Small workshops, schools and home users need to drill square, repeatable holes in metal, wood and plastics without giving up floor space. They need a benchtop drill press that one person can set and two can lift. It stands indoors among chips, dust and splashes of oil, and runs on and off through the day.

It bolts to the bench with M10 bolts and plugs into an earthed socket. Owners already have drills with Morse 2 shanks (DIN 228), so the spindle must take them. The turning chuck must be guarded toward the operator. The machine must not restart by itself after a power cut, nor run with its drive cover open.

We plan 10,000 a year. The maker is a mid-sized tool works with machining, gear cutting, grinding, presswork, welding, moulding, painting and assembly. Foundries, forges, die casters, extruders, spring makers, heat treaters and catalogue suppliers are within reach.

| Need | Target or limit |
|---|---|
| Supply | 220 V, 50 Hz, at most 500 W |
| Plain shanks | up to 16 mm |
| Spindle speeds | at least 10, from 250 rpm or less to 2,200 rpm or more |
| Torque at the lowest speed | at least 10 N m |
| Feed | at least 50 mm; 900 N for a hand pull of at most 100 N |
| Spindle axis to column | at least 110 mm |
| Room under the chuck | at least 280 mm to the table, 380 mm to the base |
| Table | carries 12 kg, swings aside, tilts 45° each way |
| Vise | opens at least 70 mm, clamps with 1,800 N by hand |
| Base on the bench | at most 400 x 260 mm |
| Height ready to drill | at most 950 mm |
| Mass with vise | at most 40 kg |
| Works cost | at most €130 |

**Design reasoning**

**What the drill does to the frame**

I design for 1,000 N of thrust, a little over the 900 N asked, and for 15 kg on the table. The spindle stands 126 mm from the column's face, so 156 mm from its axis. The column therefore carries 1,000 N x 0.156 m = 156 N m.

A solid 60 mm bar would be stiffest, but at 665 mm long it weighs 14.8 kg. A ground tube of 60 mm with a wall of about 2.1 mm weighs 2.0 kg. The bar would lift the specified 32.1 kg to about 45 kg, over the limit. The tube's section modulus is about 5,390 mm³, which gives 29 MPa against the 235 MPa at which S235 yields. Strength is ample; stiffness is what I pay with.

**Where the motor goes**

A motor standing above the pulleys would start at 797 mm and, being 194 mm long, end at 991 mm, over the 950 mm allowed. I hang it behind the column with its shaft up and run the belts across the top. The lid then closes at 820 mm, with 6 mm between its inside and the raised spindle.

**Ten newton metres from a small motor**

A four-pole motor taking 450 W gives about 2 N m at 1,400 rpm. An electronic drive straight to the spindle would deliver only a fifth of the torque asked. It would need a reduction as well, and its price does not suit a €130 machine.

One belt could reach 250 rpm, but from a 47 mm motor step it needs a spindle pulley of 47 x 1,400 / 250 = 263 mm. Two belts over a middle pulley need no more than 144 mm. Each pulley has four steps. The belts must lie on different levels, which leaves 4 x 3 = 12 speeds. The ends are 1,400 x 47/93 x 46/144 = 226 rpm and 1,400 x 94/46 x 93/106 = 2,510 rpm. At the slow end, 2 N m x 6.19 x 0.92 = 11.4 N m.

The middle pulley rides on a free arm and settles between the belts. The motor slides on two 16 mm rods, 13 mm in and 15 mm out. A spring behind one rod sets the tension at an estimated 152 N, and two wing screws lock it.

**Feeding the drill, not the table**

Raising the table to the drill would add the 12 kg of work and about 7 kg of table, bracket and vise to every stroke. I feed the spindle instead, in a 40 mm quill with a rack. A 14-tooth pinion of module 1.5 has a pitch radius of 10.5 mm, so 60 mm of stroke takes 327°. That stays under one turn, so a single lug on a ring can set the depth.

Thrust asks for 10.5 N m at the shaft, and the return spring adds up to about 0.7 N m. The knobs sit 153 mm from the axis, which makes 73 N. The handles lean forward by 24°, so that they pass in front of the belt case.

Belt pull must not reach the sliding spindle. The spindle pulley sits on a splined sleeve with its own two 6004 bearings in the head. At full stroke the spindle still fills the sleeve's 26 mm of splines, bar its end chamfer. A 6005 at the nose and a 6201 above carry the spindle in the quill.

**A table that stays where it is left**

A table that only slides and clamps drops when the clamp is loosened. A one-start worm, a 17-tooth gear and a rack lift it 4.7 mm a turn over 240 mm. The worm's lead angle is 4.7°, so it holds itself at any friction above 0.08. The rack is trapped between column flange and collar but free to go round, so the table swings without losing height. A split clamp takes the drilling load, and one M12 bolt holds the tilt.

**Iron where it must be stiff, dies where numbers pay**

Base, head, table, bracket and vise are sand-cast grey iron. It gives ribs and cored hollows at a low price, and 10,000 sets a year suit permanent patterns. In return the shapes need draft, walls of about 5 mm, and stock on the machined faces. The head is one cored box, so that column and quill bores are cut in the same piece.

The three pulleys are die-cast aluminium with turned grooves; together they come to 30,000 a year. Tray and lid are drawn from 0.8 mm sheet. Spindle, quill and pinion shaft are C45. Plain pins, rods and handles are cold headed where the shape allows. Guard and switch box are moulded.

**Chips, fingers and power cuts**

A red collar on the quill carries a hinged guard with two clear shields; the lower one slides 12 mm. A two-pole no-volt switch starts the motor. The lid's screw presses a microswitch in the motor's feed. Opening the lid also drops the switch's coil, so closing it again starts nothing.

**Bought in**

Motor, 16 mm chuck with key, bearings, belts, switches, hinges, cord, glands and fasteners are catalogue goods; the motor is ordered with a fourth lead, from its thermal protector, and the chuck with jaws that stand out at most 20 mm when shut. An arbor of our own make, Morse 2 to B16, joins chuck and spindle, and a drift frees it for taper-shank drills.

**Order of assembly**

1. Press the column into its flange and bolt it to the base.
2. Fit gear, worm, crank and rack to the bracket. Lower it over the column, then add collar and table.
3. Build quill and spindle. Fit sleeve, quill, pinion, depth ring and return spring to the head.
4. Set the head on the column. Add motor, tray, pulleys, belts, switch box and lid.
5. Fit handles, arbor, chuck, guard and vise, then test earth, insulation and runout.

**Check against the brief**

- Supply: met, 450 W of the 500 allowed, through an earthed plug.
- Shanks: met, 16 mm chuck and Morse 2 socket.
- Speeds: met by ratio, 12 from 226 to 2,510 rpm (asked: 10 from 250 to 2,200).
- Torque: missed at the lower friction, to be tested. The motor supplies 11.4 N m, but I estimate that the spindle belt passes only 9 N m at a wedge friction of 0.5 and the full torque from 0.7. The belts need 152 x 11.4 / 9 = 193 N, and the spring must push with that and with what friction in the sliding rods takes; its wire and the bearing loads have to be worked out anew. Old belts may need a pull by hand before locking.
- Feed: met, 60 mm for the 50 asked; 1,000 N for about 73 N, before friction, where 100 N may be pulled.
- Spindle to column: met, 126 mm against 110.
- Room under the chuck: met, 322 mm to the lowered table and 439 mm to the base, measured with the jaws wide open. Shut, they leave at least 302 and 419 mm, against 280 and 380.
- Table: built for 15 kg, and it swings. The scale covers 45° each way. Tilt is held by friction alone, with no stop at level, so its grip under off-centre drilling is to be tested. So is the plate's estimated 35 to 40 MPa.
- Vise: opening met, 80 mm against 70. It is designed for 2,000 N; the hand effort is to be tested.
- Base: met, 355 x 235 mm within 400 x 260, with two 11 mm holes for the M10 bolts.
- Height: met, 820 mm of 950; the open lid reaches about 934 mm.
- Mass: 32.1 kg specified. My estimate from the parts is 35 kg, still under 40; to be weighed.
- Cost: not costed; the €130 stays open until every part is priced. Stepped pulleys, sand castings, headed pins and catalogue parts serve it.
- Chips, dust, oil and frequent starts: not shown. The motor's air grid and vents are open; its enclosure and starts per hour, and the switch's sealing, have to be settled with the suppliers before release.
- Guarding and restart: provided, to be tested. With 48 mm of slide, the lower shield when fully up would leave the last 16 mm of the chuck bare, and up to 20 mm more as the jaws close. Setting it down can't rest on memory, so its slot leaves only 48 - 16 - 20 = 12 mm of slide. Even fully up, the shield reaches down to the tips of the shut jaws, which leaves short drills less room.

The light column has its price: at 1,000 N on the base it bends by about 2.4 mm in a metre. The brief gives no figure for square holes: the buyer has to be asked for one, and the tube's wall set by it. The depth ring holds by a dry cone, an estimated 13 N m against 10.5, so grease there would let it slip. Oil will splash there and can halve the friction, which leaves 6.5, too little. Wings of 38 mm instead of 19 would press twice as hard, but when they point at the head they would strike the guard's collar at depths set near 34 mm. A firmer hold that clears the collar at every angle of the knob has to be worked out; the oily cone is then to be tested. The guard springs' hooks have only slight reserve over 100,000 openings, so their wire and bends need a new calculation before release. Changing speed needs a screwdriver for the lid.

Still missing from the model that follows:

- Stronger belt spring: holds up release.
- Firmer hold for the depth ring: holds up release.

design.py (build123d, millimetres) builds the pieces and their assembly, and ends with product, the parts list, where each made piece names the folder of its shop programs. Its other words: bodies: what moves as one, the first standing still; joins: how the copies of a body hold; joints: a tree, each at 0 in the pose drawn; stops: copies that meet at the end of a range; couples: gears, screws, belts and cables; followers: pushed along until they touch; springs: their two ends; order: each copy with the way it comes from, and how far; show: about six seconds of the product at work; beside: lies by the product; carries: the load of its use; yearly: how many are made in a year; spec: the ratings, loads, sizes and flows of such a product; drives: what moves each axis; tools: tool points with their payload; harnesses: wires and cables with their ends, holds and runs, cut to length. Part 1 of 6:

FILE: design.py
"""Benchtop drill press: 450 W, 16 mm chuck, 12 speeds.

The column stands on x = y = 0, the spindle toward -x, the motor toward +x, the handles toward -y.
Sizes that end in _Z are heights over the floor; the others are measured on their own piece.
"""
from math import acos, asin, atan2, cos, degrees, dist, isclose, pi, radians, sin, tan

from build123d import *


X, Y, Z = Vector(1, 0, 0), Vector(0, 1, 0), Vector(0, 0, 1)
CUT, ON_BASE = Mode.SUBTRACT, (Align.CENTER, Align.CENTER, Align.MIN)
PLAY, PRESS, BEARING_FIT = 0.05, 0.02, 0.01  # on the diameter of running fits, press fits and the k5 or g6 seats of bearings
END_PLAY, CHAMFER, EDGE_BREAK = 0.1, 1, 0.5  # between faces that slide; on the ends of bolts, handles and screws; round machined faces that a hand meets
WALL, RIB, DRAFT, CAST_R, BLEND, STOCK = 5, 4, 2, 2.5, 2, 2  # iron castings; the stock is that of the small ones
LEAST_DRAFT = 1  # of deep walls that show
DIE_WALL, DIE_DRAFT, DIE_R = 3, 3, 1.5  # die castings
MOULD_WALL, MOULD_DRAFT = 2.5, 0.6  # the guard's mouldings
MOULD_R = MOULD_WALL / 2  # inside corners of mouldings
SCRIBE, LEAD_IN, CENTRE_HOLE = 0.3, 0.5, 4  # depth of engraved lines, chamfer of fits, mouth of 60 degree centres
CENTRE_DEPTH, DRILL_POINT = CENTRE_HOLE / 2 / tan(radians(30)), 0.3  # the point of a 118 degree drill, times d
RELIEF, FINE_PITCH, THREAD_RELIEF = (0.5, 2), 1.5, (2.3, 3)  # reliefs: less on the diameter, width

# Standard parts
COARSE = {3: 0.5, 4: 0.7, 5: 0.8, 6: 1, 8: 1.25, 10: 1.5, 12: 1.75}
CLEAR = {3: 3.4, 4: 4.5, 5: 5.5, 6: 6.6, 8: 9, 10: 11, 12: 12.5}
FLATS = {3: 5.5, 4: 7, 5: 8, 6: 10, 8: 13, 10: 16, 12: 18, 16: 22, 20: 27}
BOLT_HEAD = {5: 3.5, 6: 4, 8: 5.3, 10: 6.4, 12: 7.5}
NUT = {3: 2.4, 4: 3.2, 5: 4.7, 8: 6.8, 10: 8.4, 12: 6, 16: 5, 20: 8}  # M12 and over are thin nuts
NUT_INSERT = {5: 1.5, 8: 2.4, 10: 3}  # height of a lock nut's nylon ring
PAN_HEAD = {2.9: (5.5, 2.4), 3: (5.6, 2.4), 4: (8, 3.1), 5: (9.5, 3.7), 6: (12, 4.6)}
BUTTON_HEAD = {6: (10.5, 3.3, 4)}  # diameter, height, key
WASHER = {6: (6.4, 12, 1.6), 8: (8.4, 16, 1.6), 10: (10.5, 20, 2)}  # bore, outside, thickness
TAPPING_PILOT, TAPPING_CLEAR = 2.3, 3.2  # for screws of 2.9
WIDE_WASHER, TABLE_WASHER, LOCK_WASHER, SQUARE_NECK = (4.3, 12, 1), (10.5, 24, 2), (4.3, 8, 0.8), 4.2
SPRING_WASHER = {6: (6.1, 11.8, 1.6), 8: (8.2, 14.8, 2), 12: (12.2, 21, 2.5)}
B6201, B6004, B6005 = (12, 32, 10), (20, 42, 12), (25, 47, 12)  # bore, outside, width
BALL = 0.28  # of a bearing, times outside less bore
SHAFT_CLIP, BORE_CLIP, PULLEY_CLIP, CLIP_PLAY = (11.5, 16, 1), (36, 44.5, 1.75), (27, 33.7, 1.2), 0.1  # DIN 471 12, DIN 472 42 and 32
BLIND_HEAD, BLIND_BULB, BLIND_BORE = (6.3, 1.3), (4.4, 3), 1.8  # ISO 15979 3 x 6 as set: diameter, height
E_CLIP, E_CLIP_GAP = (3.2, 7, 0.6), 2.7  # DIN 6799 3.2
KEY, KEY_SEAT, KEY_WAY = (6, 4, 36), 2.5, 1.6  # DIN 6885-3 A, the low form for hollow shafts: width, height, length; depth in shaft and hub
DOG_POINT, CONE_POINT = (5.5, 4), 2.25  # ISO 4028 M8; height of the 90 degree point of ISO 4027 M6
MODULE, PRESSURE_ANGLE = 1.5, 20  # both racks
MT2_D, MT2_DEPTH, MT2_OUT, MT2_TANG, MT2_TANG_FROM, MT2_SOCKET = 17.78, 75, 5, 6.3, 60, 67  # Morse 2, DIN 228
B16_D, B16_L, B16_OUT, TAPER = 15.733, 24, 4, 0.05  # B16, DIN 238
BELT_W, BELT_ABOVE, BELT_BELOW, GROOVE_BELOW = 8.5, 2, 4, 7  # section Z, at the pitch line
GROOVE_ANGLES, SMALL_PULLEY = (34, 38), 80  # ISO 4183: up to that pitch diameter, and over it

# Base
BASE_L, BASE_W, BASE_X, BASE_R = 355, 235, -80, 12
PLINTH_H, PLINTH_STEP, PLINTH_SLOPE, RIM_H, RIM_W, DECK_H, SKIRT_SLOPE = 15, 4, 7, 38, 4, 35.5, 16
SKIRT_R, RIM_EDGE, DECK_R, DECK_SLOPE = 13, 1.8, 3, 25
FOOT_L, FOOT_W, ARCH_H, ARCH_R = 47, 52, 7, 3
PAD_Z, PAD_X, PAD_W, PAD_R = 42, (-235, -74), 170, 6
BENCH_HOLE, BENCH_X, BENCH_Y = 11, -56, 72
BASE_SLOT_W, BASE_SLOT_X, BASE_SLOT_Y, BASE_SLOT_R, SLOT_HEAD = 14, (-214, -94), 67, 3, (14, 28)
SEAT_D, SEAT_SLOPE = 116, 10
BASE_RIB_FOOT, BASE_RIB_X, BASE_RIB_Y, BASE_BOSS, BENCH_WEB = 20, (-72, 0), 40, 20, 18
PAD_ROOM_X, PAD_ROOM, PAD_ROOM_SLOPE = -158, (148, 164), 20

# Column and rack
COLUMN_D, COLUMN_Z, COLUMN_L = 60, 45, 665
COLUMN_TUBE, COLUMN_PRESS = (60.3, 2.3), 0.08  # the tube before grinding: outside, wall
COLUMN_BORE = COLUMN_TUBE[0] - 2 * COLUMN_TUBE[1]
FLANGE_D, FLANGE_T, FLANGE_NECK, FLANGE_H, FLANGE_BOLT_R, FLANGE_BOLTS = 111, 9, 70, 42, 46, (0, 120, 240)
FLANGE_BOSS, FLANGE_SCREW_TURN, FLANGE_SCREW_H = (42, 16, 39), 60, (17, 31)  # the set screws' boss: reach, width, top
RACK_SEAT, RACK_SEAT_R = 2.5, (32, 33.5)  # depth and radii of the recesses that trap the rack
COLLAR_Z, COLLAR_D, COLLAR_H, COLLAR_R, COLLAR_MOUTH, COLLAR_LEAD, COLLAR_LEAD_SLOPE = 395, 75, 16, 1.5, 61.2, 2, 10
RACK_Z = PAD_Z + FLANGE_H - RACK_SEAT
RACK_W, RACK_T, RACK_EDGE, RACK_BEVEL, RACK_TIP = 16, 8.5, 1.5, 12, 0.8
RACK_L = COLLAR_Z + RACK_SEAT - RACK_Z - 0.5
RACK_WAY = (RACK_W + 0.4, COLUMN_D / 2 + RACK_T + 0.5)  # in the bracket: width, and floor from the column's axis
RACK_TEETH = range(-34, 21)  # counted from the lift gear

# Table bracket and lift
BRACKET_Z, BRACKET_D, BRACKET_H = 235, 76, 71
GEARBOX_W, GEARBOX_OUT, GEARBOX_H, GEARBOX_EDGE = 38, 70, (6, 68.5), 1.2
GEARBOX_ROOM, GEAR_ROOM, WORM_ROOM = 62, (1.5, 0.7), 1.1  # depth from the column's axis; room round and beside the teeth
CHANNEL_W, CHANNEL_H, CHANNEL_OUT, WORM_BOSS_D, WORM_BOSS_OUT = 28, 70, 45, 25, 74
LIFT_TEETH, LIFT_HELIX, LIFT_GEAR_W, LIFT_GEAR_H, AXLE_D = 17, 4.7, 16, 30.5, 9  # teeth
LIFT_BACKLASH, WORM_BACKLASH = 0.15, 0.2
LIFT_PITCH = pi * MODULE / cos(radians(LIFT_HELIX))
LIFT_R = LIFT_TEETH * LIFT_PITCH / (2 * pi)
RACK_MESH = BRACKET_Z + LIFT_GEAR_H - RACK_Z + LIFT_PITCH / 4
LIFT_GEAR_OUT = COLUMN_D / 2 + RACK_T - MODULE + LIFT_R
WORM_H, WORM_D, WORM_L, WORM_TURNS, WORM_SHAFT, WORM_FLAT, WORM_FLAT_L = 52.5, 18.4, 22, 7, 10, 4, 21
WORM_END_D, WORM_BEVEL = 14.4, 3.5  # both ends are bevelled to under the root, so that the thread runs out blunt
CRANK_R, CRANK_LEAN, CRANK_HUB, CRANK_EYE, CRANK_EYE_D, CRANK_ARM_W, CRANK_SCREW = 70, 10, (22, 25), (37, 50), 19, 14, 13
CRANK_ARM = [(5, 8, 18), (35, 33.5, 41.5), (66, 40, 47)]  # from the hub's axis: back and front of the arm
CRANK_WEB, CRANK_WEB_ANGLE, CRANK_CROWN, CRANK_EDGE = 15, 25, 0.4, 1
WORM_SHAFT_L = WORM_BOSS_OUT - GEARBOX_ROOM + CRANK_HUB[1]
WORM_START = LIFT_GEAR_OUT - GEARBOX_ROOM - LIFT_PITCH * (4 - (180 + CRANK_LEAN) / 360)
GRIP_D, GRIP_L, GRIP_R, GRIP_BORE, GRIP_RECESS, GRIP_DRAFT = 15, 67, 1, 9.25, (12, 3.5), 0.5
GRIP_PIN, GRIP_PIN_HEAD, GRIP_PIN_SOCKET = 9, (11.5, 3), (4, 2.5)
GRIP_RUN_OUT, GRIP_BLANK, CRANK_RELIEF = 1.5 * COARSE[6], 6 - 0.65 * COARSE[6], (CLEAR[6], 2.5)
EAR_X, EAR_H, EAR_D, EAR_W, SLIT = 47, 59.5, 22, 28, 2
EAR_SEAT_D, EAR_SEAT_Y = 17, 12.5  # the spot face under the lock bolt
LOCK_THREAD, LOCK_HEAD, LOCK_HANDLE = (10, 26), (19, 14), (9, 80)  # diameter, length
LOCK_HANDLE_END = (10.5, 3)  # the upset that keeps the handle in the bolt
LOCK_NECK = (15, 27)
LOCK_HOLE, LOCK_SLIDE = LOCK_HANDLE[0] + 0.2, LOCK_HANDLE[1] - 2 * LOCK_HANDLE_END[1] - LOCK_HEAD[0]
TILT_H, TILT_FACE, TILT_BOSS_D, TILT_RANGE = 42, 55, 58, 45
SCALE_IN, SCALE_W, SCALE_T, SCALE_ARC, SCALE_RIVET, SCALE_HOLE = 1, 10, 0.6, 62, 55, 2.2
DRIVE_RIVET = (2, 2.02, 5)  # ISO 8746: hole, shank with its grooves pressed shut, length
SCALE_TICKS = {angle: 4 if angle % 15 else 6.5 for angle in range(-TILT_RANGE, TILT_RANGE + 1, 5)}
LIFT_RANGE = (PAD_Z + FLANGE_H - BRACKET_Z, COLLAR_Z - BRACKET_Z - BRACKET_H)

# Table
THROAT = 126
SPINDLE_X = -THROAT - COLUMN_D / 2
TABLE_Z, TABLE_L, TABLE_W, TABLE_H, TABLE_R, TABLE_T, TABLE_RIB_H = 310, 195, 200, 22, 10, 7, 11
TABLE_HOLE, TABLE_CHAMFER, TABLE_SLOT_W, TABLE_SLOT, TABLE_BACK_W = 23, 1, 12, (30, 65), 86
TABLE_RIM, TABLE_RIM_R, TABLE_BAND, TABLE_RIB_FLARE, TABLE_POCKET, TABLE_POCKET_R, TABLE_POCKET_SLOPE = 5.5, 6, 28, 1.5, 12, 23, 10
TABLE_BOSS_T, TABLE_BOSS_FLARE, CHEEK_Y, CHEEK_T, CHEEK_FROM, CHEEK_DOWN = 11, 25, 28, 6, 38, 40
TABLE_BOSS_R, TABLE_BOSS_STOCK, TABLE_INDEX = 3, 1.5, 4
TABLE_SEAT = (48, 8, 19)  # width, corner, height over the bolt
TABLE_BACK, TABLE_AXIS = -TILT_FACE - SPINDLE_X, BRACKET_Z + TILT_H - TABLE_Z

# Vise
VISE_X, VISE_Y, VISE_L, VISE_W, VISE_FLANGE = -166, -20.5, 155, 80, (137, 7)
VISE_SLOT_X, VISE_SLOT_Y, VISE_SLOT = 55, 41, (59, 11)
VISE_R, VISE_EDGE, VISE_ROOM, VISE_TUNNEL = 3, 1, (68, 141, 5), (46, 2, 5)  # the tunnel under both ends: width, height, slope
WAY_H, WAY_END, WAY_RAMP, WAY_STEP, WAY_T, WAY_GAP = 26, -50, 8, 2.5, 8, 26
JAW_H, JAW_FACE, JAW_TOP, JAW_T, JAW_PAD, JAW_GAP, VISE_OPENING = 47, 62.5, 9, 14, (30, 6), 48, 80
JAW_PLATE_H, JAW_PLATE_T, JAW_PLATE_R, JAW_SCREW_X, JAW_SCREW_H, JAW_SINK = 18, 3, 1.5, 28, 40, 9
JAW_GROOVES, JAW_GROOVE_SLANT, JAW_PIN = range(-50, 51, 10), 30, (3, 16)
JAW_SHOULDER = [(12, 0), (12.5, 3), (JAW_T, 4), (JAW_T + JAW_PAD[1], 4.5)]  # behind the sliding jaw's face, below its top
JAW_BACK, JAW_TAP, TONGUE_L, TONGUE_Z, WAY_R = -JAW_T - JAW_PAD[1], 9, 18, -WAY_T - END_PLAY, 4
WAY_SLOT = (JAW_FACE - 2 * JAW_PLATE_T - VISE_OPENING - TONGUE_L, JAW_FACE - 1.5)
KEEPER, KEEPER_R, KEEPER_TAP, KEEPER_WAY, KEEPER_RUN = (42, TONGUE_L, 4), 2, 8, (46, 8), (WAY_SLOT[0] - WAY_R, WAY_SLOT[1])
VISE_SCREW_H, VISE_BOSS, VISE_SCREW_D, VISE_LEAD = 35, (29, 19), 14, 3  # Tr14 x 3
VISE_SCREW_L, VISE_THREAD, VISE_SPIGOT, VISE_TIP_EDGE = 142, (4, 124), (10.5, 11), 0.3
VISE_GROOVE, JAW_PIN_IN, JAW_PIN_X = 4.5, 5, 5  # the pin only pulls the jaw back: the groove leaves it 1.5 for wear
SCREW_GAP, NUT_GAP, VISE_NECK = (10.6, 1), (14.5, 1.1), (6.6, 5)  # diameter and width of each groove's floor
NUT_START = JAW_FACE - 2 * JAW_PLATE_T - JAW_GAP + JAW_BACK - VISE_THREAD[0] - 22.5 * VISE_LEAD
VISE_HANDLE, VISE_FORK, VISE_TONGUE, VISE_PIN_D, VISE_PIN_IN, VISE_FOLD = (10, 63), (5, 13), 9, 4, 5, 20
VISE_BOLT_Y = VISE_X + VISE_SLOT_X - SPINDLE_X  # where the vise's slot crosses the table's

# Head
HEAD_Z, HEAD_H, HEAD_X, HEAD_W = 602, 124, (-185, 37), (59, 75)
HEAD_STEP, HEAD_STEP_X, HEAD_DECK = 19, (-112, -74), 6
HEAD_STOCK, HEAD_RIDGE, HEAD_DRAFT, CORE_PRINT = 3, 2.5, 1.2, 30
GATE_X, GATE_H, GATE_PAD = HEAD_X[1] + 1, 98, 44  # the pad from which the gate is dressed off
SOCKET_D, SOCKET_DROP, QUILL_BARREL, PINION_BARREL = 72, 4, 54, 37
SOCKET_RIB = (16, 2)  # down the socket's front: width, height before the core trims it
SOCKET_DEPTH = COLUMN_Z + COLUMN_L - HEAD_Z + SOCKET_DROP
QUILL_ROOM, COLUMN_ROOM, COLUMN_LEDGE = (80, 108), (32, 78), 4
HEAD_SCREW_H, HEAD_SCREW_L, HEAD_SCREW_OUT, SCREW_BOSS = (6.5, 93), 12, 41, 17
ROD_BOSS_X, ROD_BOSS_OUT, ROD_BOSS_H, ROD_BOSS_R = 5, 62, 26, 3.5
ROD_Y, ROD_H, ROD_D, ROD_L, ROD_FLAT, ROD_FLAT_END, ROD_KNOB_X = 46, 38, 16, 62, 6, 12, 21
GUIDE_BOSS_X, GUIDE_FLOOR_X, GUIDE_ROD_L, ROD_PIN_X, ROD_PIN = -93, -87, 80, 10, (3, 24)  # the far rod's long barrel
INDEX_X, INDEX_H, INDEX_R = (-168, -154), 13, 3
GUIDE_H, GUIDE_DEPTH, GUIDE_SCREW_L = 12, 2.5, 30
TRAY_SCREWS, TRAY_TAP = [(-112, 21), (-112, -21), (27, 27), (27, -27)], 20

# Quill, spindle and chuck
NOSE_Z, STROKE = PAD_Z + 524, 60
QUILL_Z, QUILL_D, QUILL_L, QUILL_BORE, QUILL_NOSE, BUFFER, NOSE_RECESS = 580, 40, 139, 25, (55, 19), (39, 3), (36, 13)
SPINDLE_NOSE_D, SPINDLE_BODY, SPINDLE_NECK, SPINDLE_L, SPLINE_W = 30, (23.5, 92), 16, 247, 5
DRIFT, DRIFT_W, DRIFT_TURN, DRIFT_WINDOW = (62, 86), 6.6, 60, (30, 8)
NOSE_L, SPINDLE_CLIP = QUILL_Z - NOSE_Z, QUILL_Z + QUILL_L - NOSE_Z
SPINDLE_RELIEFS, SPINDLE_RELIEF_W, SPINDLE_RELIEF_R = [(B6005[0], NOSE_L), (B6201[0], SPINDLE_CLIP - B6201[2])], 2.5, 0.6
SPLINE_D, SPLINE_FROM, SPLINE_CUTTER, SPLINE_ROOT = 11.8, SPINDLE_CLIP + 3.5, 8, 1
ARBOR_NECK, ARBOR_NECK_R, TANG_D, TANG_R, TANG_ROOT, TANG_EDGE = 14.2, 0.8, 13.5, 6, 59.5, 2
GUIDE_GROOVE = (HEAD_Z + GUIDE_H - QUILL_Z - 1, HEAD_Z + GUIDE_H - QUILL_Z + STROKE + 1)
CHUCK_Z, CHUCK_L, CHUCK_D, CHUCK_BODY, CHUCK_GRIP, CHUCK_SLEEVE = NOSE_Z - 13, 72, 51, 38, 16, (5, 47)
CHUCK_BACK, CHUCK_WAIST, CHUCK_NOSE, CHUCK_SEAT, CHUCK_MOUTH, CHUCK_JAW, CHUCK_JAW_HOLE = (40, 2), 36, 4, 27, (19, 36), (5, 24), (8, 4)
CHUCK_EDGE, CHUCK_LINE, CHUCK_BEVEL, CHUCK_TEETH, CHUCK_TOOTH = 3.5, (5.5, 0.5), (5, 2), 30, (4, 4.2)
KEY_HOLE, KEY_HOLE_DEPTH, KEY_HOLE_DOWN, KEY_HOLE_TURN = 8, 7, 54, 247
KEY_SHANK, KEY_BAR, KEY_TEETH, KEY_TOOTH_GAP = (10, 10), (6, -30, 80), 12, 1.6
KEY_GEAR = [(7, -41), (9.5, -34), (9.5, -31), (5, -28)]
SLEEVE_Z, SLEEVE_SPACER, SLEEVE_FLANGE, SLEEVE_SPLINE, SLEEVE_BORE, SLEEVE_KEY, BARREL_H = 725, 4, (26, 3), (8.5, 26), 12.5, 49, 156
SLEEVE_MOUTH = 5  # counterbore under the splines, over the run-out of the spindle's
SLEEVE_STACK, SLEEVE_RING = 2 * B6004[2] + SLEEVE_SPACER, (B6004[0] + 0.2, SLEEVE_FLANGE[0], SLEEVE_SPACER)
SLEEVE_GROOVES = (SLEEVE_Z - HEAD_Z - BORE_CLIP[2], SLEEVE_Z - HEAD_Z + SLEEVE_STACK)

# Feed: lengths run along the pinion shaft, from the middle of the head toward the handles
PINION_TEETH, PINION_SHIFT, PINION_W, PINION_H = 14, 0.3, 22, 36  # teeth
QUILL_MESH, QUILL_TEETH = HEAD_Z + PINION_H - QUILL_Z, range(-1, 15)  # counted from the pinion
PINION_R = MODULE * PINION_TEETH / 2
PINION_X = SPINDLE_X + QUILL_D / 2 - MODULE + PINION_R + PINION_SHIFT * MODULE
FEED_TURN = degrees(STROKE / PINION_R)
FEED_BOSS_D, FEED_FACE = 62, 37
JOURNAL_D, JOURNAL_FROM, TAIL_D, HUB_SEAT, HUB_PIN, HUB_PIN_SIZE = 25, 23, 14, (16, 24), 12, (5, 30)
PINION_NECK, TAIL_SLIT, JOURNAL_BORE = 17.5, 1, FEED_FACE + PINION_W / 2 + 2
RING_D, RING_L, RING_BORE, RING_KNOB, RING_KNOB_TURN, STOP_PIN_R, STOP_PIN = 60, 33.5, 36, 22, 106, 24, (5, 16)
RING_POCKET, RING_TRACK, RING_BOSS, RING_OVERRUN, RING_FLOAT = 7, 12, 38, 6, 1
RING_CONE, RING_CONE_ANGLE, RING_GAP = (56, 5), 15, 0.5  # the ring's seat on the hub: mouth, length; the gap that lets it draw tight
RING_CORE_R, RING_CORE_W, RING_FLOOR = 23, 5, RING_L - RING_CONE[1] - RING_GAP
DEPTH_SCALE_W, DEPTH_SCALE_ARC, DEPTH_SCALE_RIVET, DEPTH_SCALE_TURN, DEPTH_RIVET_L = 8, 178, 172, 180 - FEED_TURN / 2, 3
DEPTH_TICKS = {FEED_TURN * (mm / STROKE - 0.5): 2.5 if mm % 5 else 4.5 for mm in range(STROKE + 1)}
DEPTH_WING, MOTOR_WING, MOTOR_WING_TURN = (6, 20, 19, 11), (8, 15, 35, 13), -50  # thread, stud, span, height
HUB_RIM, HUB_L, HUB_FACE_D = 4, 17, 44
HANDLES, HANDLE_RAKE, HANDLE_APEX, HANDLE_REACH = (45, 165, 285), 24, 70, 167
FEED_ROD_D, KNOB_D, KNOB_NECK, KNOB_BEAD = 9.5, 32, (16, 20), (1, 0.15)
HANDLE_SEAT, FEED_ROD_THREAD, HUB_TAP, KNOB_STUD, KNOB_THREAD = 19.5, 11, 12, 19, 21
ROD_RUN_OUT, ROD_BLANK, KNOB_MOUTH, KNOB_CORE = 1.5 * COARSE[8], 8 - 0.65 * COARSE[8], (8.4, 2.5), (6.5, 4)
FEED_ROD_L = HANDLE_REACH - KNOB_NECK[1] - HANDLE_SEAT
CAP_FACE, CAP_SEAT, CAP_D, CAP_H, CAP_T, CAP_NOTCH = 37, 54, 50, 22, 1, (5, 3.5)
CAP_NOTCHES, CAP_SLIT, CAP_LUG, CAP_HOLE = (90, 180, 270), 1.2, 21, 12.2
TAIL_SHOULDER, TAIL_END = CAP_FACE + CAP_H - CAP_T - THREAD_RELIEF[1], CAP_FACE + CAP_H + 2 * NUT[12] + 2
SPIRAL_W, SPIRAL_T, SPIRAL_R, SPIRAL_TURNS, SPIRAL_WOUND = 14, 0.6, (9.5, 22.5), 12, 1.75  # wound: turns of preload
SPIRAL_IN, SPIRAL_START, SPIRAL_ROOT, SPIRAL_BEND, SPIRAL_HOOK = 3.5, 1 - TAIL_D / 2, 2.5, 1.2, 4

# Belt drive
PULLEY_Z, STEP_H = 745, 13
MOTOR_STEPS, IDLER_STEPS, SPINDLE_STEPS = (94, 79, 63, 47), (46, 63, 79, 93), (144, 132, 119, 106)  # pitch diameters from below; each level takes the same belts
PULLEY_H, PULLEY_SCREW_H, PULLEY_FOOT = STEP_H * len(MOTOR_STEPS), 3.5 * STEP_H, SLEEVE_Z + SLEEVE_STACK - PULLEY_Z
SLEEVE_NUT = PULLEY_Z + PULLEY_H - SLEEVE_Z
SLEEVE_L = SLEEVE_NUT + NUT[20] + 1
MOTOR_BELT_STEP, SPINDLE_BELT_STEP = 3, 2
TOP_CORE_R, TOP_CORE_W, TOP_CORE_DEPTH, TOP_CORE_ARC = 11.75, 4.5, 10, 260  # in the motor pulley's smallest step
PULLEY_WALL, IDLER_CORE_DEPTH, IDLER_CORE_R = 2.5, 34, 1  # under the grooves; the middle pulley's hollow
PIVOT, PIVOT_D, PIVOT_L, PIVOT_BOSS, PIVOT_BOSS_H, PIVOT_BOSS_R = (-47, -16), 14, 38, 24, 36, 8
PIVOT_WASHER, PIVOT_TAP = (6.4, 17, 3), 11  # DIN 7349 M6, under the head's boss
ARM_Z, ARM_L, ARM_TURN, ARM_SWING, ARM_W, ARM_T = 733, 63, 32, (-17, 21), 26, 10
ARM_HUB, ARM_HOLE = ARM_Z - HEAD_Z - HEAD_H, 12
ARM_PIN = ARM_HOLE + PRESS
ARM_BOSS_D, ARM_BOSS_H, ARM_BOSS_R, STUD_THREAD, STUD_RELIEF, STUD_HEXAGON = 22, 20, 1.5, 19, (9.4, 3), 5  # the boss stands up inside the pulley; the stud is M12
IDLER_BEARING_H, IDLER_HOLE, STUD_D, STUD_TIP = (15, 38), 27, 16, 3.5
IDLER_CLIP_H, IDLER_RING = IDLER_BEARING_H[1] + B6201[2], (IDLER_HOLE, 31.75, IDLER_BEARING_H[1] - IDLER_BEARING_H[0] - B6201[2])
STUD_Z = ARM_Z + ARM_BOSS_H
STUD_CLIP = PULLEY_Z - STUD_Z + IDLER_CLIP_H

# Motor and mount
MOTOR_RPM, MOTOR_TORQUE, MOTOR_PEAK, BELT_EFFICIENCY = 1400, 2, 4, 0.92
MOTOR_X, MOTOR_Z, MOTOR_D, MOTOR_L, MOTOR_SHIELD, COWL_D, COWL_H, COWL_R = 133.5, 531, 150, 194, 18, 156, 56, 16
MOTOR_SHAFT, MOTOR_SHAFT_L, MOTOR_FLAT, MOTOR_FLAT_L, MOTOR_COLLAR = 14, 72, 6, 42, 17
TIE_R, TIE_DROP, TIE_BOLTS, COWL_SCREWS, COWL_SCREW_H = 70, 8, (45, 135, 225, 315), (-4, 116, 236), 50
TIE_POCKET, TIE_TAP, MOTOR_EDGE, SHIELD_BAND, VENT_R, VENT_W, VENT_ARC = (32, 16), 24, 2, (0.6, 8), 55, 14, (25, 45, 65)
SHIELD_LUGS, SHIELD_LUG = (20, 140, 260), (23, 1.4)  # on the end shield's band: width, height over the shell
COWL_LUG, COWL_TAP, GRID_PITCH, GRID_HOLE, GRID_R = 10, 10, 8, 5, (16, 56)
FAN_D, FAN_H, FAN_T, FAN_BLADES, FAN_ROOM = 126, (8, 26), 2, 9, (30, 42)
TERMINAL_OUT, TERMINAL_W, TERMINAL_H, TERMINAL_R, TERMINAL_GLAND = 106, 60, (74, 161), 7, (90, 140)
PLATE_X, PLATE_Z, PLATE_W, PLATE_H, PLATE_T, PLATE_R, PLATE_NOTCH, PLATE_NOTCH_Z = 51, 651, 150, 134, 4, 6, (20, 34), 638
PLATE_SLOT = (-8, 3)  # ends of the slots, from the motor's bolts: they let its pulley be set level with the others
ROD_HOLE, ROD_NECK = 10.2, (9, 2)
BELT_SPRING, BELT_SPRING_L = (15.3, 2), PLATE_X - GUIDE_ROD_L - GUIDE_FLOOR_X  # outside, wire; fitted length
FOOT_Z, FOOT_HOLES, MOTOR_FOOT, FOOT_R, FOOT_WEB, FOOT_WINDOW = 649, (120, 90), (138, 118, 3), 5, 56, 24

# Belt case
CASE_X, CASE_L, CASE_W, CASE_R, CASE_EDGE, SHEET = 0, 478, 162, 30, 7, 0.8
TRAY_Z, SEAM_Z, LID_H, CROWN_H = 730, 765, 49, 6
LIP_OUT, LIP_H, TRAY_FLANGE, CROWN_IN, CROWN_R = 6, 6, 3.8, (19, 33), 6
LIP_R, CROWN_EDGE = 2, 4
MOTOR_TRAVEL, TRAY_GAP, TRAY_HOLE, TRAY_SLOT = (GATE_X - PLATE_X, 15), TRAY_Z - HEAD_Z - HEAD_H, 9.5, MOTOR_COLLAR + 7
RUBBER_PAD, TRAY_BUSH = (9, 15, 5), (CLEAR[6], 9, TRAY_GAP + SHEET)  # the screws seat on the bushes, and the pads are squeezed by a fifth
LID_SCREW_X, LID_SCREW_Z, RIVET_HOLE = 4, 778, 3.2
LID_HOLE = Vector(LID_SCREW_X - CASE_X, -CASE_W / 2, LID_SCREW_Z - SEAM_Z)
HINGE_X, HINGE_OUT, HINGE_Z, HINGE_W, HINGE_RIVET, LID_OPEN = (-130, 130), 11, SEAM_Z - 4, 36, (10, 19), 105
HINGE_T, HINGE_PIN, HINGE_KNUCKLE, HINGE_STOP = 1, 3, 6, (6, 1.5)
HINGE_LEAF = [(-HINGE_OUT, 24), (-HINGE_OUT, 10), (-4, 6.5), (-1, 1), (0, 1.6), (-3.2, 7.2), (HINGE_T - HINGE_OUT, 10.6), (HINGE_T - HINGE_OUT, 24)]
CATCH_Y, CATCH_W, CATCH_H, CATCH_T, CATCH_FOOT, CATCH_RIVET = 10 - CASE_W / 2, 24, 55, 1.5, 20, (6, 13)
CATCH_WING, CATCH_RELIEF, CATCH_HOLE, MICRO_SET, LID_SCREW_L, LID_SCREW_TIP = (24, 32), (2, -2), 8.5, 2, 14, 1
MICRO, MICRO_TOP, MICRO_HOLES, MICRO_TABS, PLUNGER = (10, 16, 28), 6, [(3, -19), (13, 3)], (4, 12), (4, 1.5)
MICRO_R, MICRO_HOLE, MICRO_TAB, PLUNGER_ENDS = 2, 3.1, (4.8, 0.5, 7), (-6, 1)
MICRO_IN = -CASE_W / 2 + LID_SCREW_L + 1 - CATCH_Y

# Switch box
BOX_X, BOX_Y, BOX_Z, BOX, BOX_WALL, BOX_PAD, BOX_TAP = -62, CAP_FACE, 674, (70, 96, 70), 2.5, (58, 58, 5), 11
BOX_STEP, BOX_PAD_UP, SWITCH_UP = (27, 29), 15, 10  # the step in its back clears the guide rod's barrel: depth, height
BOX_SCREWS, COVER_SCREWS = [(-20, 37), (16, -6), (16, 37)], [(x, z) for x in (-24, 24) for z in (-50, 50)]
EARTH_SCREWS, TRAY_EARTH = [(-16, 8), (-16, 21), (-16, -5)], (78, -66)  # mains cord, motor cable, lid cable; its nut on the tray
BOX_R, BOX_DRAFT, BOX_EAR, COVER_LIP, EARTH_WINDOW = 6, 1, (7, 8), (1.4, 2), ((-26, 9), (-12, 29))
COVER_R, COVER_PLAY = 0.7, 0.2
BOX_GLANDS, GLAND_HOLE = [(20, 4), (36, 31)], 16.2  # motor cable, mains cord
GLAND_THREAD, GLAND_HEXAGON, GLAND_CAP = (16, 8), (19, 3.5), [(7.6, 0), (7.6, 5.5), (10.6, 5.5), (10.6, 19), (7.6, 25), (0, 25)]
SWITCH_BODY, SWITCH_FACE, BUTTON_UP, BUTTON_TRAVEL = (30, 46, 24), (46, 68, 6), (15, -12), 3
SWITCH_R, SWITCH_BARB = 4, (0.7, 10, 12)  # the barb: height, length, width
TAB_ROWS, TAB_PITCH, TAB_W, TAB_T, TAB_L = {"supply": 16, "coil": 0, "load": -16}, 14, 6.3, 0.8, 8
START_BUTTON, STOP_BUTTON, BUTTON_STEM = (16, 8), (30, 14), (12, 6)  # diameter, height
START_SHROUD = (17, 20, START_BUTTON[1])  # bore, outside, height
KEY_EYE, KEY_CLIP = (-47, 61, 40), (10.2, 9.4, 9)  # the clip: bore, mouth, half width
GROMMET, GROMMET_HOLE, GROMMET_WAIST, GROMMET_LIP, GROMMET_BARB, LID_CABLE_D = (-62, 67), 10, 10.7, 1.5, 0.7, 6
CLIPS, CLIP_H, CLIP_FOOT = [(24, 67, 180), (50, -22, -90)], 4.5, (8, 1)  # the foot: its rivet from the cable, thickness
CLIP_RIVETS = [(x - CLIP_FOOT[0] * sin(radians(turn)), y + CLIP_FOOT[0] * cos(radians(turn))) for x, y, turn in CLIPS]
BOX_INLET = ((GROMMET[0] - BOX_X, GROMMET[1] - BOX_Y), GROMMET_HOLE)
AMPS, COIL_AMPS, CORD_D, PLUG_D, PLUG_AT, PLUG_TURN = 2.2, 0.1, 6.6, 37, (128, 190), 56
PLUG_L, PLUG_GRIP, PLUG_PITCH, PLUG_PIN = 60, [(4.5, 0), (6, 20), (14, 28), (PLUG_D / 2, 42)], 19, (4.8, 19)  # CEE 7/7
WIRE_FORK = [-70, 46, 677]
CORD_WAY, MOTOR_CABLE_WAY = [[94, 140, 70], [76, 118, 400], [52, 104, 650]], [[200, 92, 672], [130, 96, 676], [45, 84, 678]]

# Chuck guard: about the spindle's axis
GUARD_Z, GUARD_COLLAR_D, GUARD_COLLAR_H = 586, 87, 13
GUARD_PIVOT, KNUCKLE_D, KNUCKLE_W, GUARD_LUG, GUARD_PIN_HOLE = (-56, -2), 11, 18, 4.5, 5 + PLAY
KNUCKLE_SLOPE, KNUCKLE_WINDOW, HINGE_PLAY = 50, (-54.5, 7), 0.2  # the window takes the shield's front screw when the guard is up
COLLAR_EDGE, COLLAR_RIB, POCKET_R, POCKET_DRAFT, POCKET_CORNER = 1.5, 1.5, 1, 1, 2
LUG_SPAN = KNUCKLE_W / 2 + HINGE_PLAY + GUARD_LUG
CLAMP_X, CLAMP_END, CLAMP_W = 54, 64, 12
CLAMP_SLIT, CLAMP_PLAY = 1.6, 0.25  # the ears meet just after the bore has closed on the quill
BEAD_D, BEAD = 53.6, (5, 6.8, 8)  # in the collar's bore: foot, top of the crest, top of the lead-in
NOSE_GROOVE = (BEAD_D - 0.4, (GUARD_Z - QUILL_Z + BEAD[0], GUARD_Z - QUILL_Z + BEAD[2]))
FRAME_R, FRAME_T, FRAME_H, FRAME_LEG, FRAME_SCREW_DOWN, GUARD_SCREW_X = 46, 3, 21, 29, 12, 8
SHIELD_T, SHIELD_LEG, UPPER_SHIELD, LOWER_SHIELD, WING_DOWN, SHIELD_TRAVEL = 2, 26, (5, 86), (58, 125), 79, 12  # fully up, the lower shield still covers the shut jaws
SHIELD_R, SHIELD_SLOT, CORNER_RELIEF, SPRING_TAB, SPRING_HOLE, SPRING_EYE = 5, 5, 1.2, 3, 3, 7
SPRING_EAR, SPRING_HOOK, GUARD_SPRING, WING_TURN = (-47, 14, 11.5), (-30, 46, -1.5), (7, 0.8), -45


# Features. Each works on the piece that is being built.

def polar(r, angle, z=0):
    return Vector(r * cos(radians(angle)), r * sin(radians(angle)), z)


def at(origin, way=Z, x_dir=None):
    """A place whose z axis points along way."""
    return Plane(origin, x_dir or (Y if abs(way.X) > 0.999 else X - way * way.X), way).location


def turned(profile, mode=Mode.ADD, r=0):
    """Revolves (radius, z) points about z; the corners off the axis may be rounded."""
    with BuildSketch(Plane.XZ) as half:
        Polygon(*profile, align=None)
        if r:
            fillet(half.vertices().filter_by(lambda corner: corner.X > 0), r)
    revolve(half.sketch, Axis.Z, mode=mode)


def shaft_profile(start, *steps, lead=LEAD_IN, edge=0):
    """The (radius, z) corners of a shaft; each step is a diameter and the z at which it ends. Lead chamfers its ends, edge its shoulders."""
    profile = [(0, start), (steps[0][0] / 2 - lead, start), (steps[0][0] / 2, start + lead)]
    for (d, z), (next_d, _) in zip(steps, steps[1:]):
        a, b, c = d / 2, next_d / 2, min(edge, abs(next_d - d) / 2)
        profile += [(a, z), (max(b - c, a), z), (b, z + c)] if b > a else [(a, z - c), (max(a - c, b), z), (b, z)]
    d, end = steps[-1]
    profile += [(d / 2, end - lead), (d / 2 - lead, end), (0, end)]
    return [p for k, p in enumerate(profile) if dist(p, profile[k - 1]) > 1e-6]


def stepped(start, *steps, **chamfers):
    turned(shaft_profile(start, *steps, **chamfers))


def neck(d, zs, r=0):
    """A groove round z, down to a diameter."""
    turned([(d / 2, zs[0]), (2 * d, zs[0]), (2 * d, zs[1]), (d / 2, zs[1])], CUT, r)


def boss(start, way, d, length, taper=0, mode=Mode.ADD):
    with BuildSketch(Plane(at(start, way))) as disc:
        Circle(d / 2)
    extrude(disc.sketch, length, taper=taper, mode=mode)


def drill(start, way, d, depth):
    boss(start, way, d, depth, mode=CUT)


def bore(mouth, way, d, depth):
    """A fitting hole with a lead-in."""
    drill(mouth, way, d, depth)
    with Locations(at(mouth, way)):
        Cone(d / 2 + LEAD_IN, d / 2 - LEAD_IN, 2 * LEAD_IN, align=ON_BASE, mode=CUT)


def centre_hole(mouth, way):
    with Locations(at(mouth, way)):
        Cone(CENTRE_HOLE / 2, 0, CENTRE_DEPTH, align=ON_BASE, mode=CUT)


def block(xs, ys, zs, r=0, along=Axis.Z, mode=Mode.ADD):
    """A box between limits; its edges along one axis (or all, with None) are rounded."""
    with BuildPart() as box:
        with Locations((sum(xs) / 2, sum(ys) / 2, sum(zs) / 2)):
            Box(*(abs(b - a) for a, b in (xs, ys, zs)))
        if r:
            fillet(box.edges().filter_by(along) if along else box.edges(), r)
    add(box.part, mode=mode)


def pad(centre, length, width, r, height, taper=0, way=Z, mode=Mode.ADD):
    """A rounded rectangle, extruded with draft."""
    with BuildSketch(Plane(at(centre, way))) as outline:
        RectangleRounded(length, width, r)
    extrude(outline.sketch, height, taper=taper, mode=mode)


def prism(plane, points, span, r=0, mode=Mode.ADD, taper=0):
    """A polygon, extruded between two distances from its plane."""
    with BuildSketch(plane.offset(min(span))) as outline:
        Polygon(*points, align=None)
        if r:
            fillet(outline.vertices(), r)
    extrude(outline.sketch, max(span) - min(span), dir=plane.z_dir, taper=taper, mode=mode)


def parted(outline, half_width, mode=Mode.ADD):
    """An outline on a parting at y = 0, extruded with draft to both sides."""
    with BuildPart() as body:
        extrude(outline, half_width, dir=Y)
        draft(body.faces().sort_by(Axis.Y)[1:-1], Plane.ZX, HEAD_DRAFT)
        mirror(about=Plane.XZ)
    add(body.part, mode=mode)


def barrel(middle, way, d, length):
    """A cylinder that lies in a parting on y = 0, with draft on its ends."""
    with BuildPart() as body:
        boss(middle - way * length / 2, way, d, length)
        ridge, eave = length / 2, length / 2 - d / 45
        prism(Plane(middle, way, way.cross(Y)), [(ridge, 0), (eave, d), (-eave, d), (-ridge, 0), (-eave, -d), (eave, -d)], (-d, d), mode=Mode.INTERSECT)
    return body.part


def scribe(middle, angle, length):
    """A fine V groove in a face that looks along z."""
    prism(Plane(middle, Z, polar(1, angle)), [(-SCRIBE, 0), (SCRIBE, -2 * SCRIBE), (SCRIBE, 2 * SCRIBE)], wide(length), mode=CUT)


def rib(foot, way, length, height, mode=Mode.ADD, width=RIB):
    """A cast rib that widens upward by the draft."""
    root = width / 2 + height * tan(radians(DRAFT))
    prism(Plane(foot, Z, way), [(0, -width / 2), (height, -root), (height, root), (0, width / 2)], (0, length), mode=mode)


def sunk(outline, way, depth, mode=Mode.ADD):
    """An outline, extruded so that it widens by the draft."""
    with BuildPart() as body:
        extrude(outline, depth, dir=way)
        draft(body.faces().sort_by(Axis((0, 0, 0), way))[1:-1], Plane(outline.center(), z_dir=way), -DRAFT)
    add(body.part, mode=mode)


def hollow_corners(part, hollow=True):
    """The edges along which two faces meet in an inside corner, or else in an outside one."""
    normals = {}
    for face in part.faces():
        for edge in face.edges():
            normals.setdefault(edge, []).append(face.normal_at(edge @ 0.5))
    return ShapeList(edge for edge, n in normals.items() if n[0].dot(n[-1]) < 0.95 and part.is_inside(edge @ 0.5 + (n[0] - n[-1]) / 20) == hollow)


def level_faces(part, point, way=Z):
    """The flat faces that lie level with a point, and look along way."""
    return part.faces().filter_by(GeomType.PLANE).filter_by(lambda face: abs((face.center() - point).dot(way)) < 0.001 and isclose(face.normal_at().dot(way), 1))


def cast_boss(root, way, d, length, r=BLEND, mode=Mode.ADD):
    """A drafted boss with a fillet round its root."""
    with BuildPart() as body:
        boss((0, 0, 0), Z, d, length, DRAFT)
        boss((0, 0, 0), -Z, d + 2 * r, r)
        fillet(hollow_corners(body.part), r)
    add(at(root, way) * body.part, mode=mode)


def wide(width, middle=0):
    return (middle - width / 2, middle + width / 2)


def gear_outline(teeth, pitch_r, shift=0, backlash=0.1):
    """Involute teeth; one points along +x."""
    angle = radians(PRESSURE_ANGLE)
    base, root, tip = pitch_r * cos(angle), pitch_r - (1.25 - shift) * MODULE, pitch_r + (1 + shift) * MODULE
    half = pi / (2 * teeth) + (shift * MODULE * tan(angle) - backlash / 2) / pitch_r + tan(angle) - angle
    radii = [base + (tip - base) * (k / 5) ** 2 for k in range(6)]
    flank = [(r, degrees(half - tan(acos(base / r)) + acos(base / r))) for r in radii]
    with BuildSketch() as outline:
        with BuildLine():
            for k in range(teeth):
                mid, foot = 360 * k / teeth, flank[0][1]
                for side in (-1, 1):
                    Line(polar(root, mid + side * foot), polar(base, mid + side * foot))
                    Spline(*[polar(r, mid + side * a) for r, a in flank])
                ThreePointArc(*[polar(tip, mid + side * flank[-1][1]) for side in (-1, 0, 1)])
                ThreePointArc(polar(root, mid + foot), polar(root, mid + 180 / teeth), polar(root, mid + 360 / teeth - foot))
        make_face()
    return outline.sketch


def tooth_gap(line, middle, pitch, backlash=0.1):
    """The gap of a rack or worm, as (out, along) points about its pitch line."""
    slope, half = tan(radians(PRESSURE_ANGLE)), (pitch / 2 + backlash) / 2
    floor, mouth = -1.25 * MODULE, 1.1 * MODULE
    return [(line + out, middle + side * (half + out * slope)) for out, side in ((floor, -1), (mouth, -1), (mouth, 1), (floor, 1))]


def helical_groove(section, radius, lead, turns, left=False, place=Location()):
    """Cuts a thread along z, turn by turn, from its (radius, z) section."""
    with BuildPart() as turn:
        with BuildLine():
            Helix(lead, lead, radius, center=(0, 0, sum(z for _, z in section) / len(section)), lefthand=left)
        with BuildSketch(Plane.XZ):
            Polygon(*section, align=None)
        sweep(is_frenet=True)
    for k in range(turns):
        add(place * Pos(0, 0, k * lead) * turn.part, mode=CUT)


def hexagon_profile(flats, height):
    r, edge = flats / 2, 0.06 * flats
    return [(0, 0), (r - 0.05, 0), (1.16 * r, edge), (1.16 * r, height - edge), (r - 0.05, height), (0, height)]


def hexagon(flats, height):
    """A chamfered hexagon on z = 0, as a piece's first feature."""
    with BuildSketch() as outline:
        RegularPolygon(flats / 2, 6, major_radius=False)
    extrude(outline.sketch, height)
    turned(hexagon_profile(flats, height), Mode.INTERSECT)


def cross_recess(d, top):
    for length, width in ((d, d / 5), (d / 5, d)):
        block(wide(length), wide(width), (top - 0.4 * d, top), mode=CUT)


def u_shape(radius, leg, z, height, taper=0, mode=Mode.ADD):
    """A half round toward -x whose two legs open by the draft, extruded from z."""
    with BuildSketch(Plane.XY.offset(z)) as outline:
        with BuildLine():
            near, far = (polar(radius, side * (90 + MOULD_DRAFT)) for side in (-1, 1))
            half = far.Y + (leg - far.X) * tan(radians(MOULD_DRAFT))
            ThreePointArc(far, (-radius, 0), near)
            Polyline(near, (leg, -half), (leg, half), far)
        make_face()
    with BuildPart() as shape:
        extrude(outline.sketch, height, dir=Z)
        if taper:
            draft(shape.faces().sort_by(Axis.Z)[1:-1], Plane(Z * z, X, Z * height), taper)
    add(shape.part, mode=mode)

def arc_pocket(z, way, radius, angles, width, depth):
    """A die-cast pocket along an arc about z."""
    with BuildSketch(Plane.XY.offset(z)) as outline:
        SlotArc(Edge.make_three_point_arc(*[polar(radius, a) for a in (angles[0], sum(angles) / 2, angles[1])]), width)
    with BuildPart() as pocket:
        extrude(outline.sketch, depth, dir=way)
        draft(pocket.faces().sort_by(Axis.Z)[1:-1], Plane(Z * z, X, way), DIE_DRAFT)
        fillet(pocket.faces().sort_by(Axis(Z * z, way))[-1].edges(), DIE_R)
    add(pocket.part, mode=CUT)


def groove_half(d, out):
    """Half the width of a belt groove, so far outside its pitch diameter."""
    return BELT_W / 2 + out * tan(radians(GROOVE_ANGLES[d > SMALL_PULLEY] / 2))


def pulley_cone(steps, stock=0):
    """The stepped and grooved outside; stock lies on all of it, gives its shoulders draft and rounds its grooves."""
    profile, roots = [(0, -stock)], [d / 2 - GROOVE_BELOW + stock for d in steps]
    for k, (d, root) in enumerate(zip(steps, roots)):
        rim, mid = d / 2 + BELT_ABOVE + stock, (k + 0.5) * STEP_H
        mouth, floor = groove_half(d, BELT_ABOVE + stock) - stock, groove_half(d, stock - GROOVE_BELOW) - stock
        low, high = (STEP_H / 2 + (-2 if other > d else 1) * stock for other in (0, *steps, 0)[k:k + 3:2])
        profile += [(rim, mid - low), (rim, mid - mouth), (root, mid - floor), (root, mid + floor), (rim, mid + mouth), (rim, mid + high)]
    with BuildSketch(Plane.XZ) as half:
        Polygon(*profile, (0, PULLEY_H + stock), align=None)
        if stock:
            fillet([corner for corner in half.vertices() for root in roots if isclose(corner.X, root)], 1)
    revolve(half.sketch, Axis.Z)


def pulley_hollow(steps, hub_r, depth):
    """The section of the cored room under the grooves and round the hub, from the open end."""
    slope, past = tan(radians(DIE_DRAFT)), -DIE_WALL
    levels = [past, *[k * STEP_H - DIE_WALL / 2 for k in range(1, len(steps))], depth]
    stairs = [(d / 2 - GROOVE_BELOW - PULLEY_WALL + ((k + 0.5) * STEP_H - z) * slope, z) for k, d in enumerate(steps) for z in levels[k:k + 2]]
    return [*stairs, (hub_r + depth * slope / 2, depth), (hub_r + past * slope / 2, past)]


# Stand

def base_outside(stock=0):
    """Origin: the column's axis on the floor. Stock lies on pad and seat."""
    top_in = PLINTH_STEP + (RIM_H - PLINTH_H) * tan(radians(SKIRT_SLOPE)) + RIM_W
    with BuildPart() as base:
        pad((BASE_X, 0, 0), BASE_L, BASE_W, BASE_R, PLINTH_H, PLINTH_SLOPE)
        fillet(base.edges().group_by(Axis.Z)[-1], BLEND)
        pad((BASE_X, 0, PLINTH_H), BASE_L - 2 * PLINTH_STEP, BASE_W - 2 * PLINTH_STEP, SKIRT_R, RIM_H - PLINTH_H, SKIRT_SLOPE)
        pad((BASE_X, 0, RIM_H), BASE_L - 2 * top_in, BASE_W - 2 * top_in, DECK_R, RIM_H - DECK_H, DECK_SLOPE, -Z, CUT)
        fillet(base.edges().group_by(Axis.Z)[-1], RIM_EDGE)
        with BuildSketch(Plane.XY.offset(DECK_H)) as work_pad:
            with Locations((sum(PAD_X) / 2, 0)):
                Rectangle(PAD_X[1] - PAD_X[0], PAD_W)
            with Locations(*[(PAD_X[1], side * BENCH_Y) for side in (-1, 1)]):
                SlotCenterToCenter(2 * (BENCH_X - PAD_X[1]), PAD_W - 2 * BENCH_Y)
            fillet(work_pad.vertices().sort_by_distance((PAD_X[1], 0, 0))[:2], PAD_R)
            fillet(work_pad.vertices().group_by(Axis.X)[0], BLEND)
        extrude(amount=PAD_Z - DECK_H + stock, taper=DRAFT)
        boss((0, 0, DECK_H), Z, SEAT_D, PAD_Z - DECK_H + stock, SEAT_SLOPE)
        deck = base.faces().filter_by(Plane.XY).filter_by_position(Axis.Z, DECK_H - 1, DECK_H + 1)[0]
        fillet([edge for root in deck.inner_wires() for edge in root.edges()], CAST_R)
        for y in (-BASE_SLOT_Y, BASE_SLOT_Y):
            pad((sum(BASE_SLOT_X) / 2, y, DECK_H), BASE_SLOT_X[1] - BASE_SLOT_X[0], BASE_SLOT_W, BASE_SLOT_R, PAD_Z, -DRAFT, mode=CUT)
            pad((BASE_SLOT_X[0] + SLOT_HEAD[0] / 2, y, DECK_H), *SLOT_HEAD, BASE_SLOT_R, PAD_Z, -DRAFT, mode=CUT)
    return base.part


def base_room():
    """The arches between the feet, and the hollow underside with its ribs and bolt bosses; those of the bench bolts stand on the bench"""
    slope, (front, rear), ceiling, rib_h = radians(SKIRT_SLOPE), wide(BASE_L, BASE_X), DECK_H - WALL, PAD_Z - BASE_RIB_FOOT
    room_in = PLINTH_STEP + WALL / cos(slope) - PLINTH_H * tan(slope)
    with BuildPart() as room:
        pad((BASE_X, 0, 0), BASE_L - 2 * room_in, BASE_W - 2 * room_in, SKIRT_R, ceiling, SKIRT_SLOPE)
        pad((PAD_ROOM_X, 0, ceiling), *PAD_ROOM, PAD_R, PAD_Z - DECK_H, PAD_ROOM_SLOPE)
        fillet(hollow_corners(room.part), BLEND)
        for x in BASE_RIB_X:
            rib((x, -BASE_W / 2, BASE_RIB_FOOT), Y, BASE_W, rib_h, CUT)
        for y in (-BASE_RIB_Y, BASE_RIB_Y):
            rib((BASE_RIB_X[0], y, BASE_RIB_FOOT), X, rear - BASE_RIB_X[0], rib_h, CUT)
        rib((front, 0, BASE_RIB_FOOT), X, BASE_RIB_X[0] - front, rib_h, CUT)
        for angle in FLANGE_BOLTS:
            boss(polar(FLANGE_BOLT_R, angle, BASE_RIB_FOOT), Z, BASE_BOSS, rib_h, -DRAFT, CUT)
        for plane, middle, span, reach in ((Plane.XZ, BASE_X, BASE_L - 2 * FOOT_L, wide(BASE_W)), (Plane.YZ, 0, BASE_W - 2 * FOOT_W, (front, rear))):
            a, b = wide(span, middle)
            prism(plane, [(a - ARCH_R, -ARCH_H), (b + ARCH_R, -ARCH_H), (b - ARCH_R, ARCH_H), (a + ARCH_R, ARCH_H)], reach, ARCH_R)
        for y in (-BENCH_Y, BENCH_Y):
            boss((BENCH_X, y, 0), Z, BASE_BOSS, PAD_Z, -DRAFT, CUT)
            rib((BASE_RIB_X[0], y, BASE_RIB_FOOT), X, BENCH_X - BASE_RIB_X[0], rib_h, CUT, BENCH_WEB)
        fillet(hollow_corners(room.part, False).filter_by_position(Axis.Z, PLINTH_H, PAD_Z), CAST_R)
    return room.part


def make_base():
    with BuildPart() as base:
        add(base_outside())
        add(base_room(), mode=CUT)
        chamfer(level_faces(base.part, Z * PAD_Z).sort_by(Axis.X)[0].edges(), EDGE_BREAK)
        seat = SEAT_D / 2 - (PAD_Z - DECK_H) * tan(radians(SEAT_SLOPE)) - EDGE_BREAK
        turned([(seat, PAD_Z), (seat + CHAMFER, PAD_Z), (seat + CHAMFER, PAD_Z - CHAMFER)], CUT)
        for angle in FLANGE_BOLTS:
            drill(polar(FLANGE_BOLT_R, angle), Z, 8, PAD_Z)
        for y in (-BENCH_Y, BENCH_Y):
            bore((BENCH_X, y, PAD_Z), -Z, BENCH_HOLE, PAD_Z)
    return base.part


def flange_casting():
    reach, width, top = FLANGE_BOSS
    with BuildPart() as lug:
        pad((reach / 2, 0, FLANGE_T), reach, width, CAST_R + BLEND, top - FLANGE_T, LEAST_DRAFT)
        fillet(lug.edges().group_by(Axis.Z)[-1], BLEND)
    with BuildPart() as flange:
        boss((0, 0, FLANGE_T), Z, FLANGE_NECK, FLANGE_H - FLANGE_T, LEAST_DRAFT)
        add(lug.part, rotation=(0, 0, FLANGE_SCREW_TURN))
        fillet(hollow_corners(flange.part), CAST_R)
        boss((0, 0, 0), Z, FLANGE_D, FLANGE_T, DRAFT)
        fillet(hollow_corners(flange.part), BLEND)
    return flange.part


def make_column_flange():
    with BuildPart() as flange:
        add(flange_casting())
        drill((0, 0, 0), Z, COLUMN_BORE, FLANGE_H)
        drill((0, 0, COLUMN_Z - PAD_Z), Z, COLUMN_D - PLAY - COLUMN_PRESS, FLANGE_H)
        turned([(0, FLANGE_H - RACK_SEAT), (RACK_SEAT_R[0], FLANGE_H - RACK_SEAT), (RACK_SEAT_R[1], FLANGE_H), (0, FLANGE_H)], CUT)
        for angle in FLANGE_BOLTS:
            drill(polar(FLANGE_BOLT_R, angle), Z, CLEAR[8], FLANGE_T)
        for z in FLANGE_SCREW_H:
            drill(Z * z, polar(1, FLANGE_SCREW_TURN), 8, FLANGE_BOSS[0])
    return flange.part


def make_column():
    with BuildPart() as column:
        stepped(0, (COLUMN_D - PLAY, COLUMN_L))
        drill((0, 0, 0), Z, COLUMN_BORE, COLUMN_L)
    return column.part
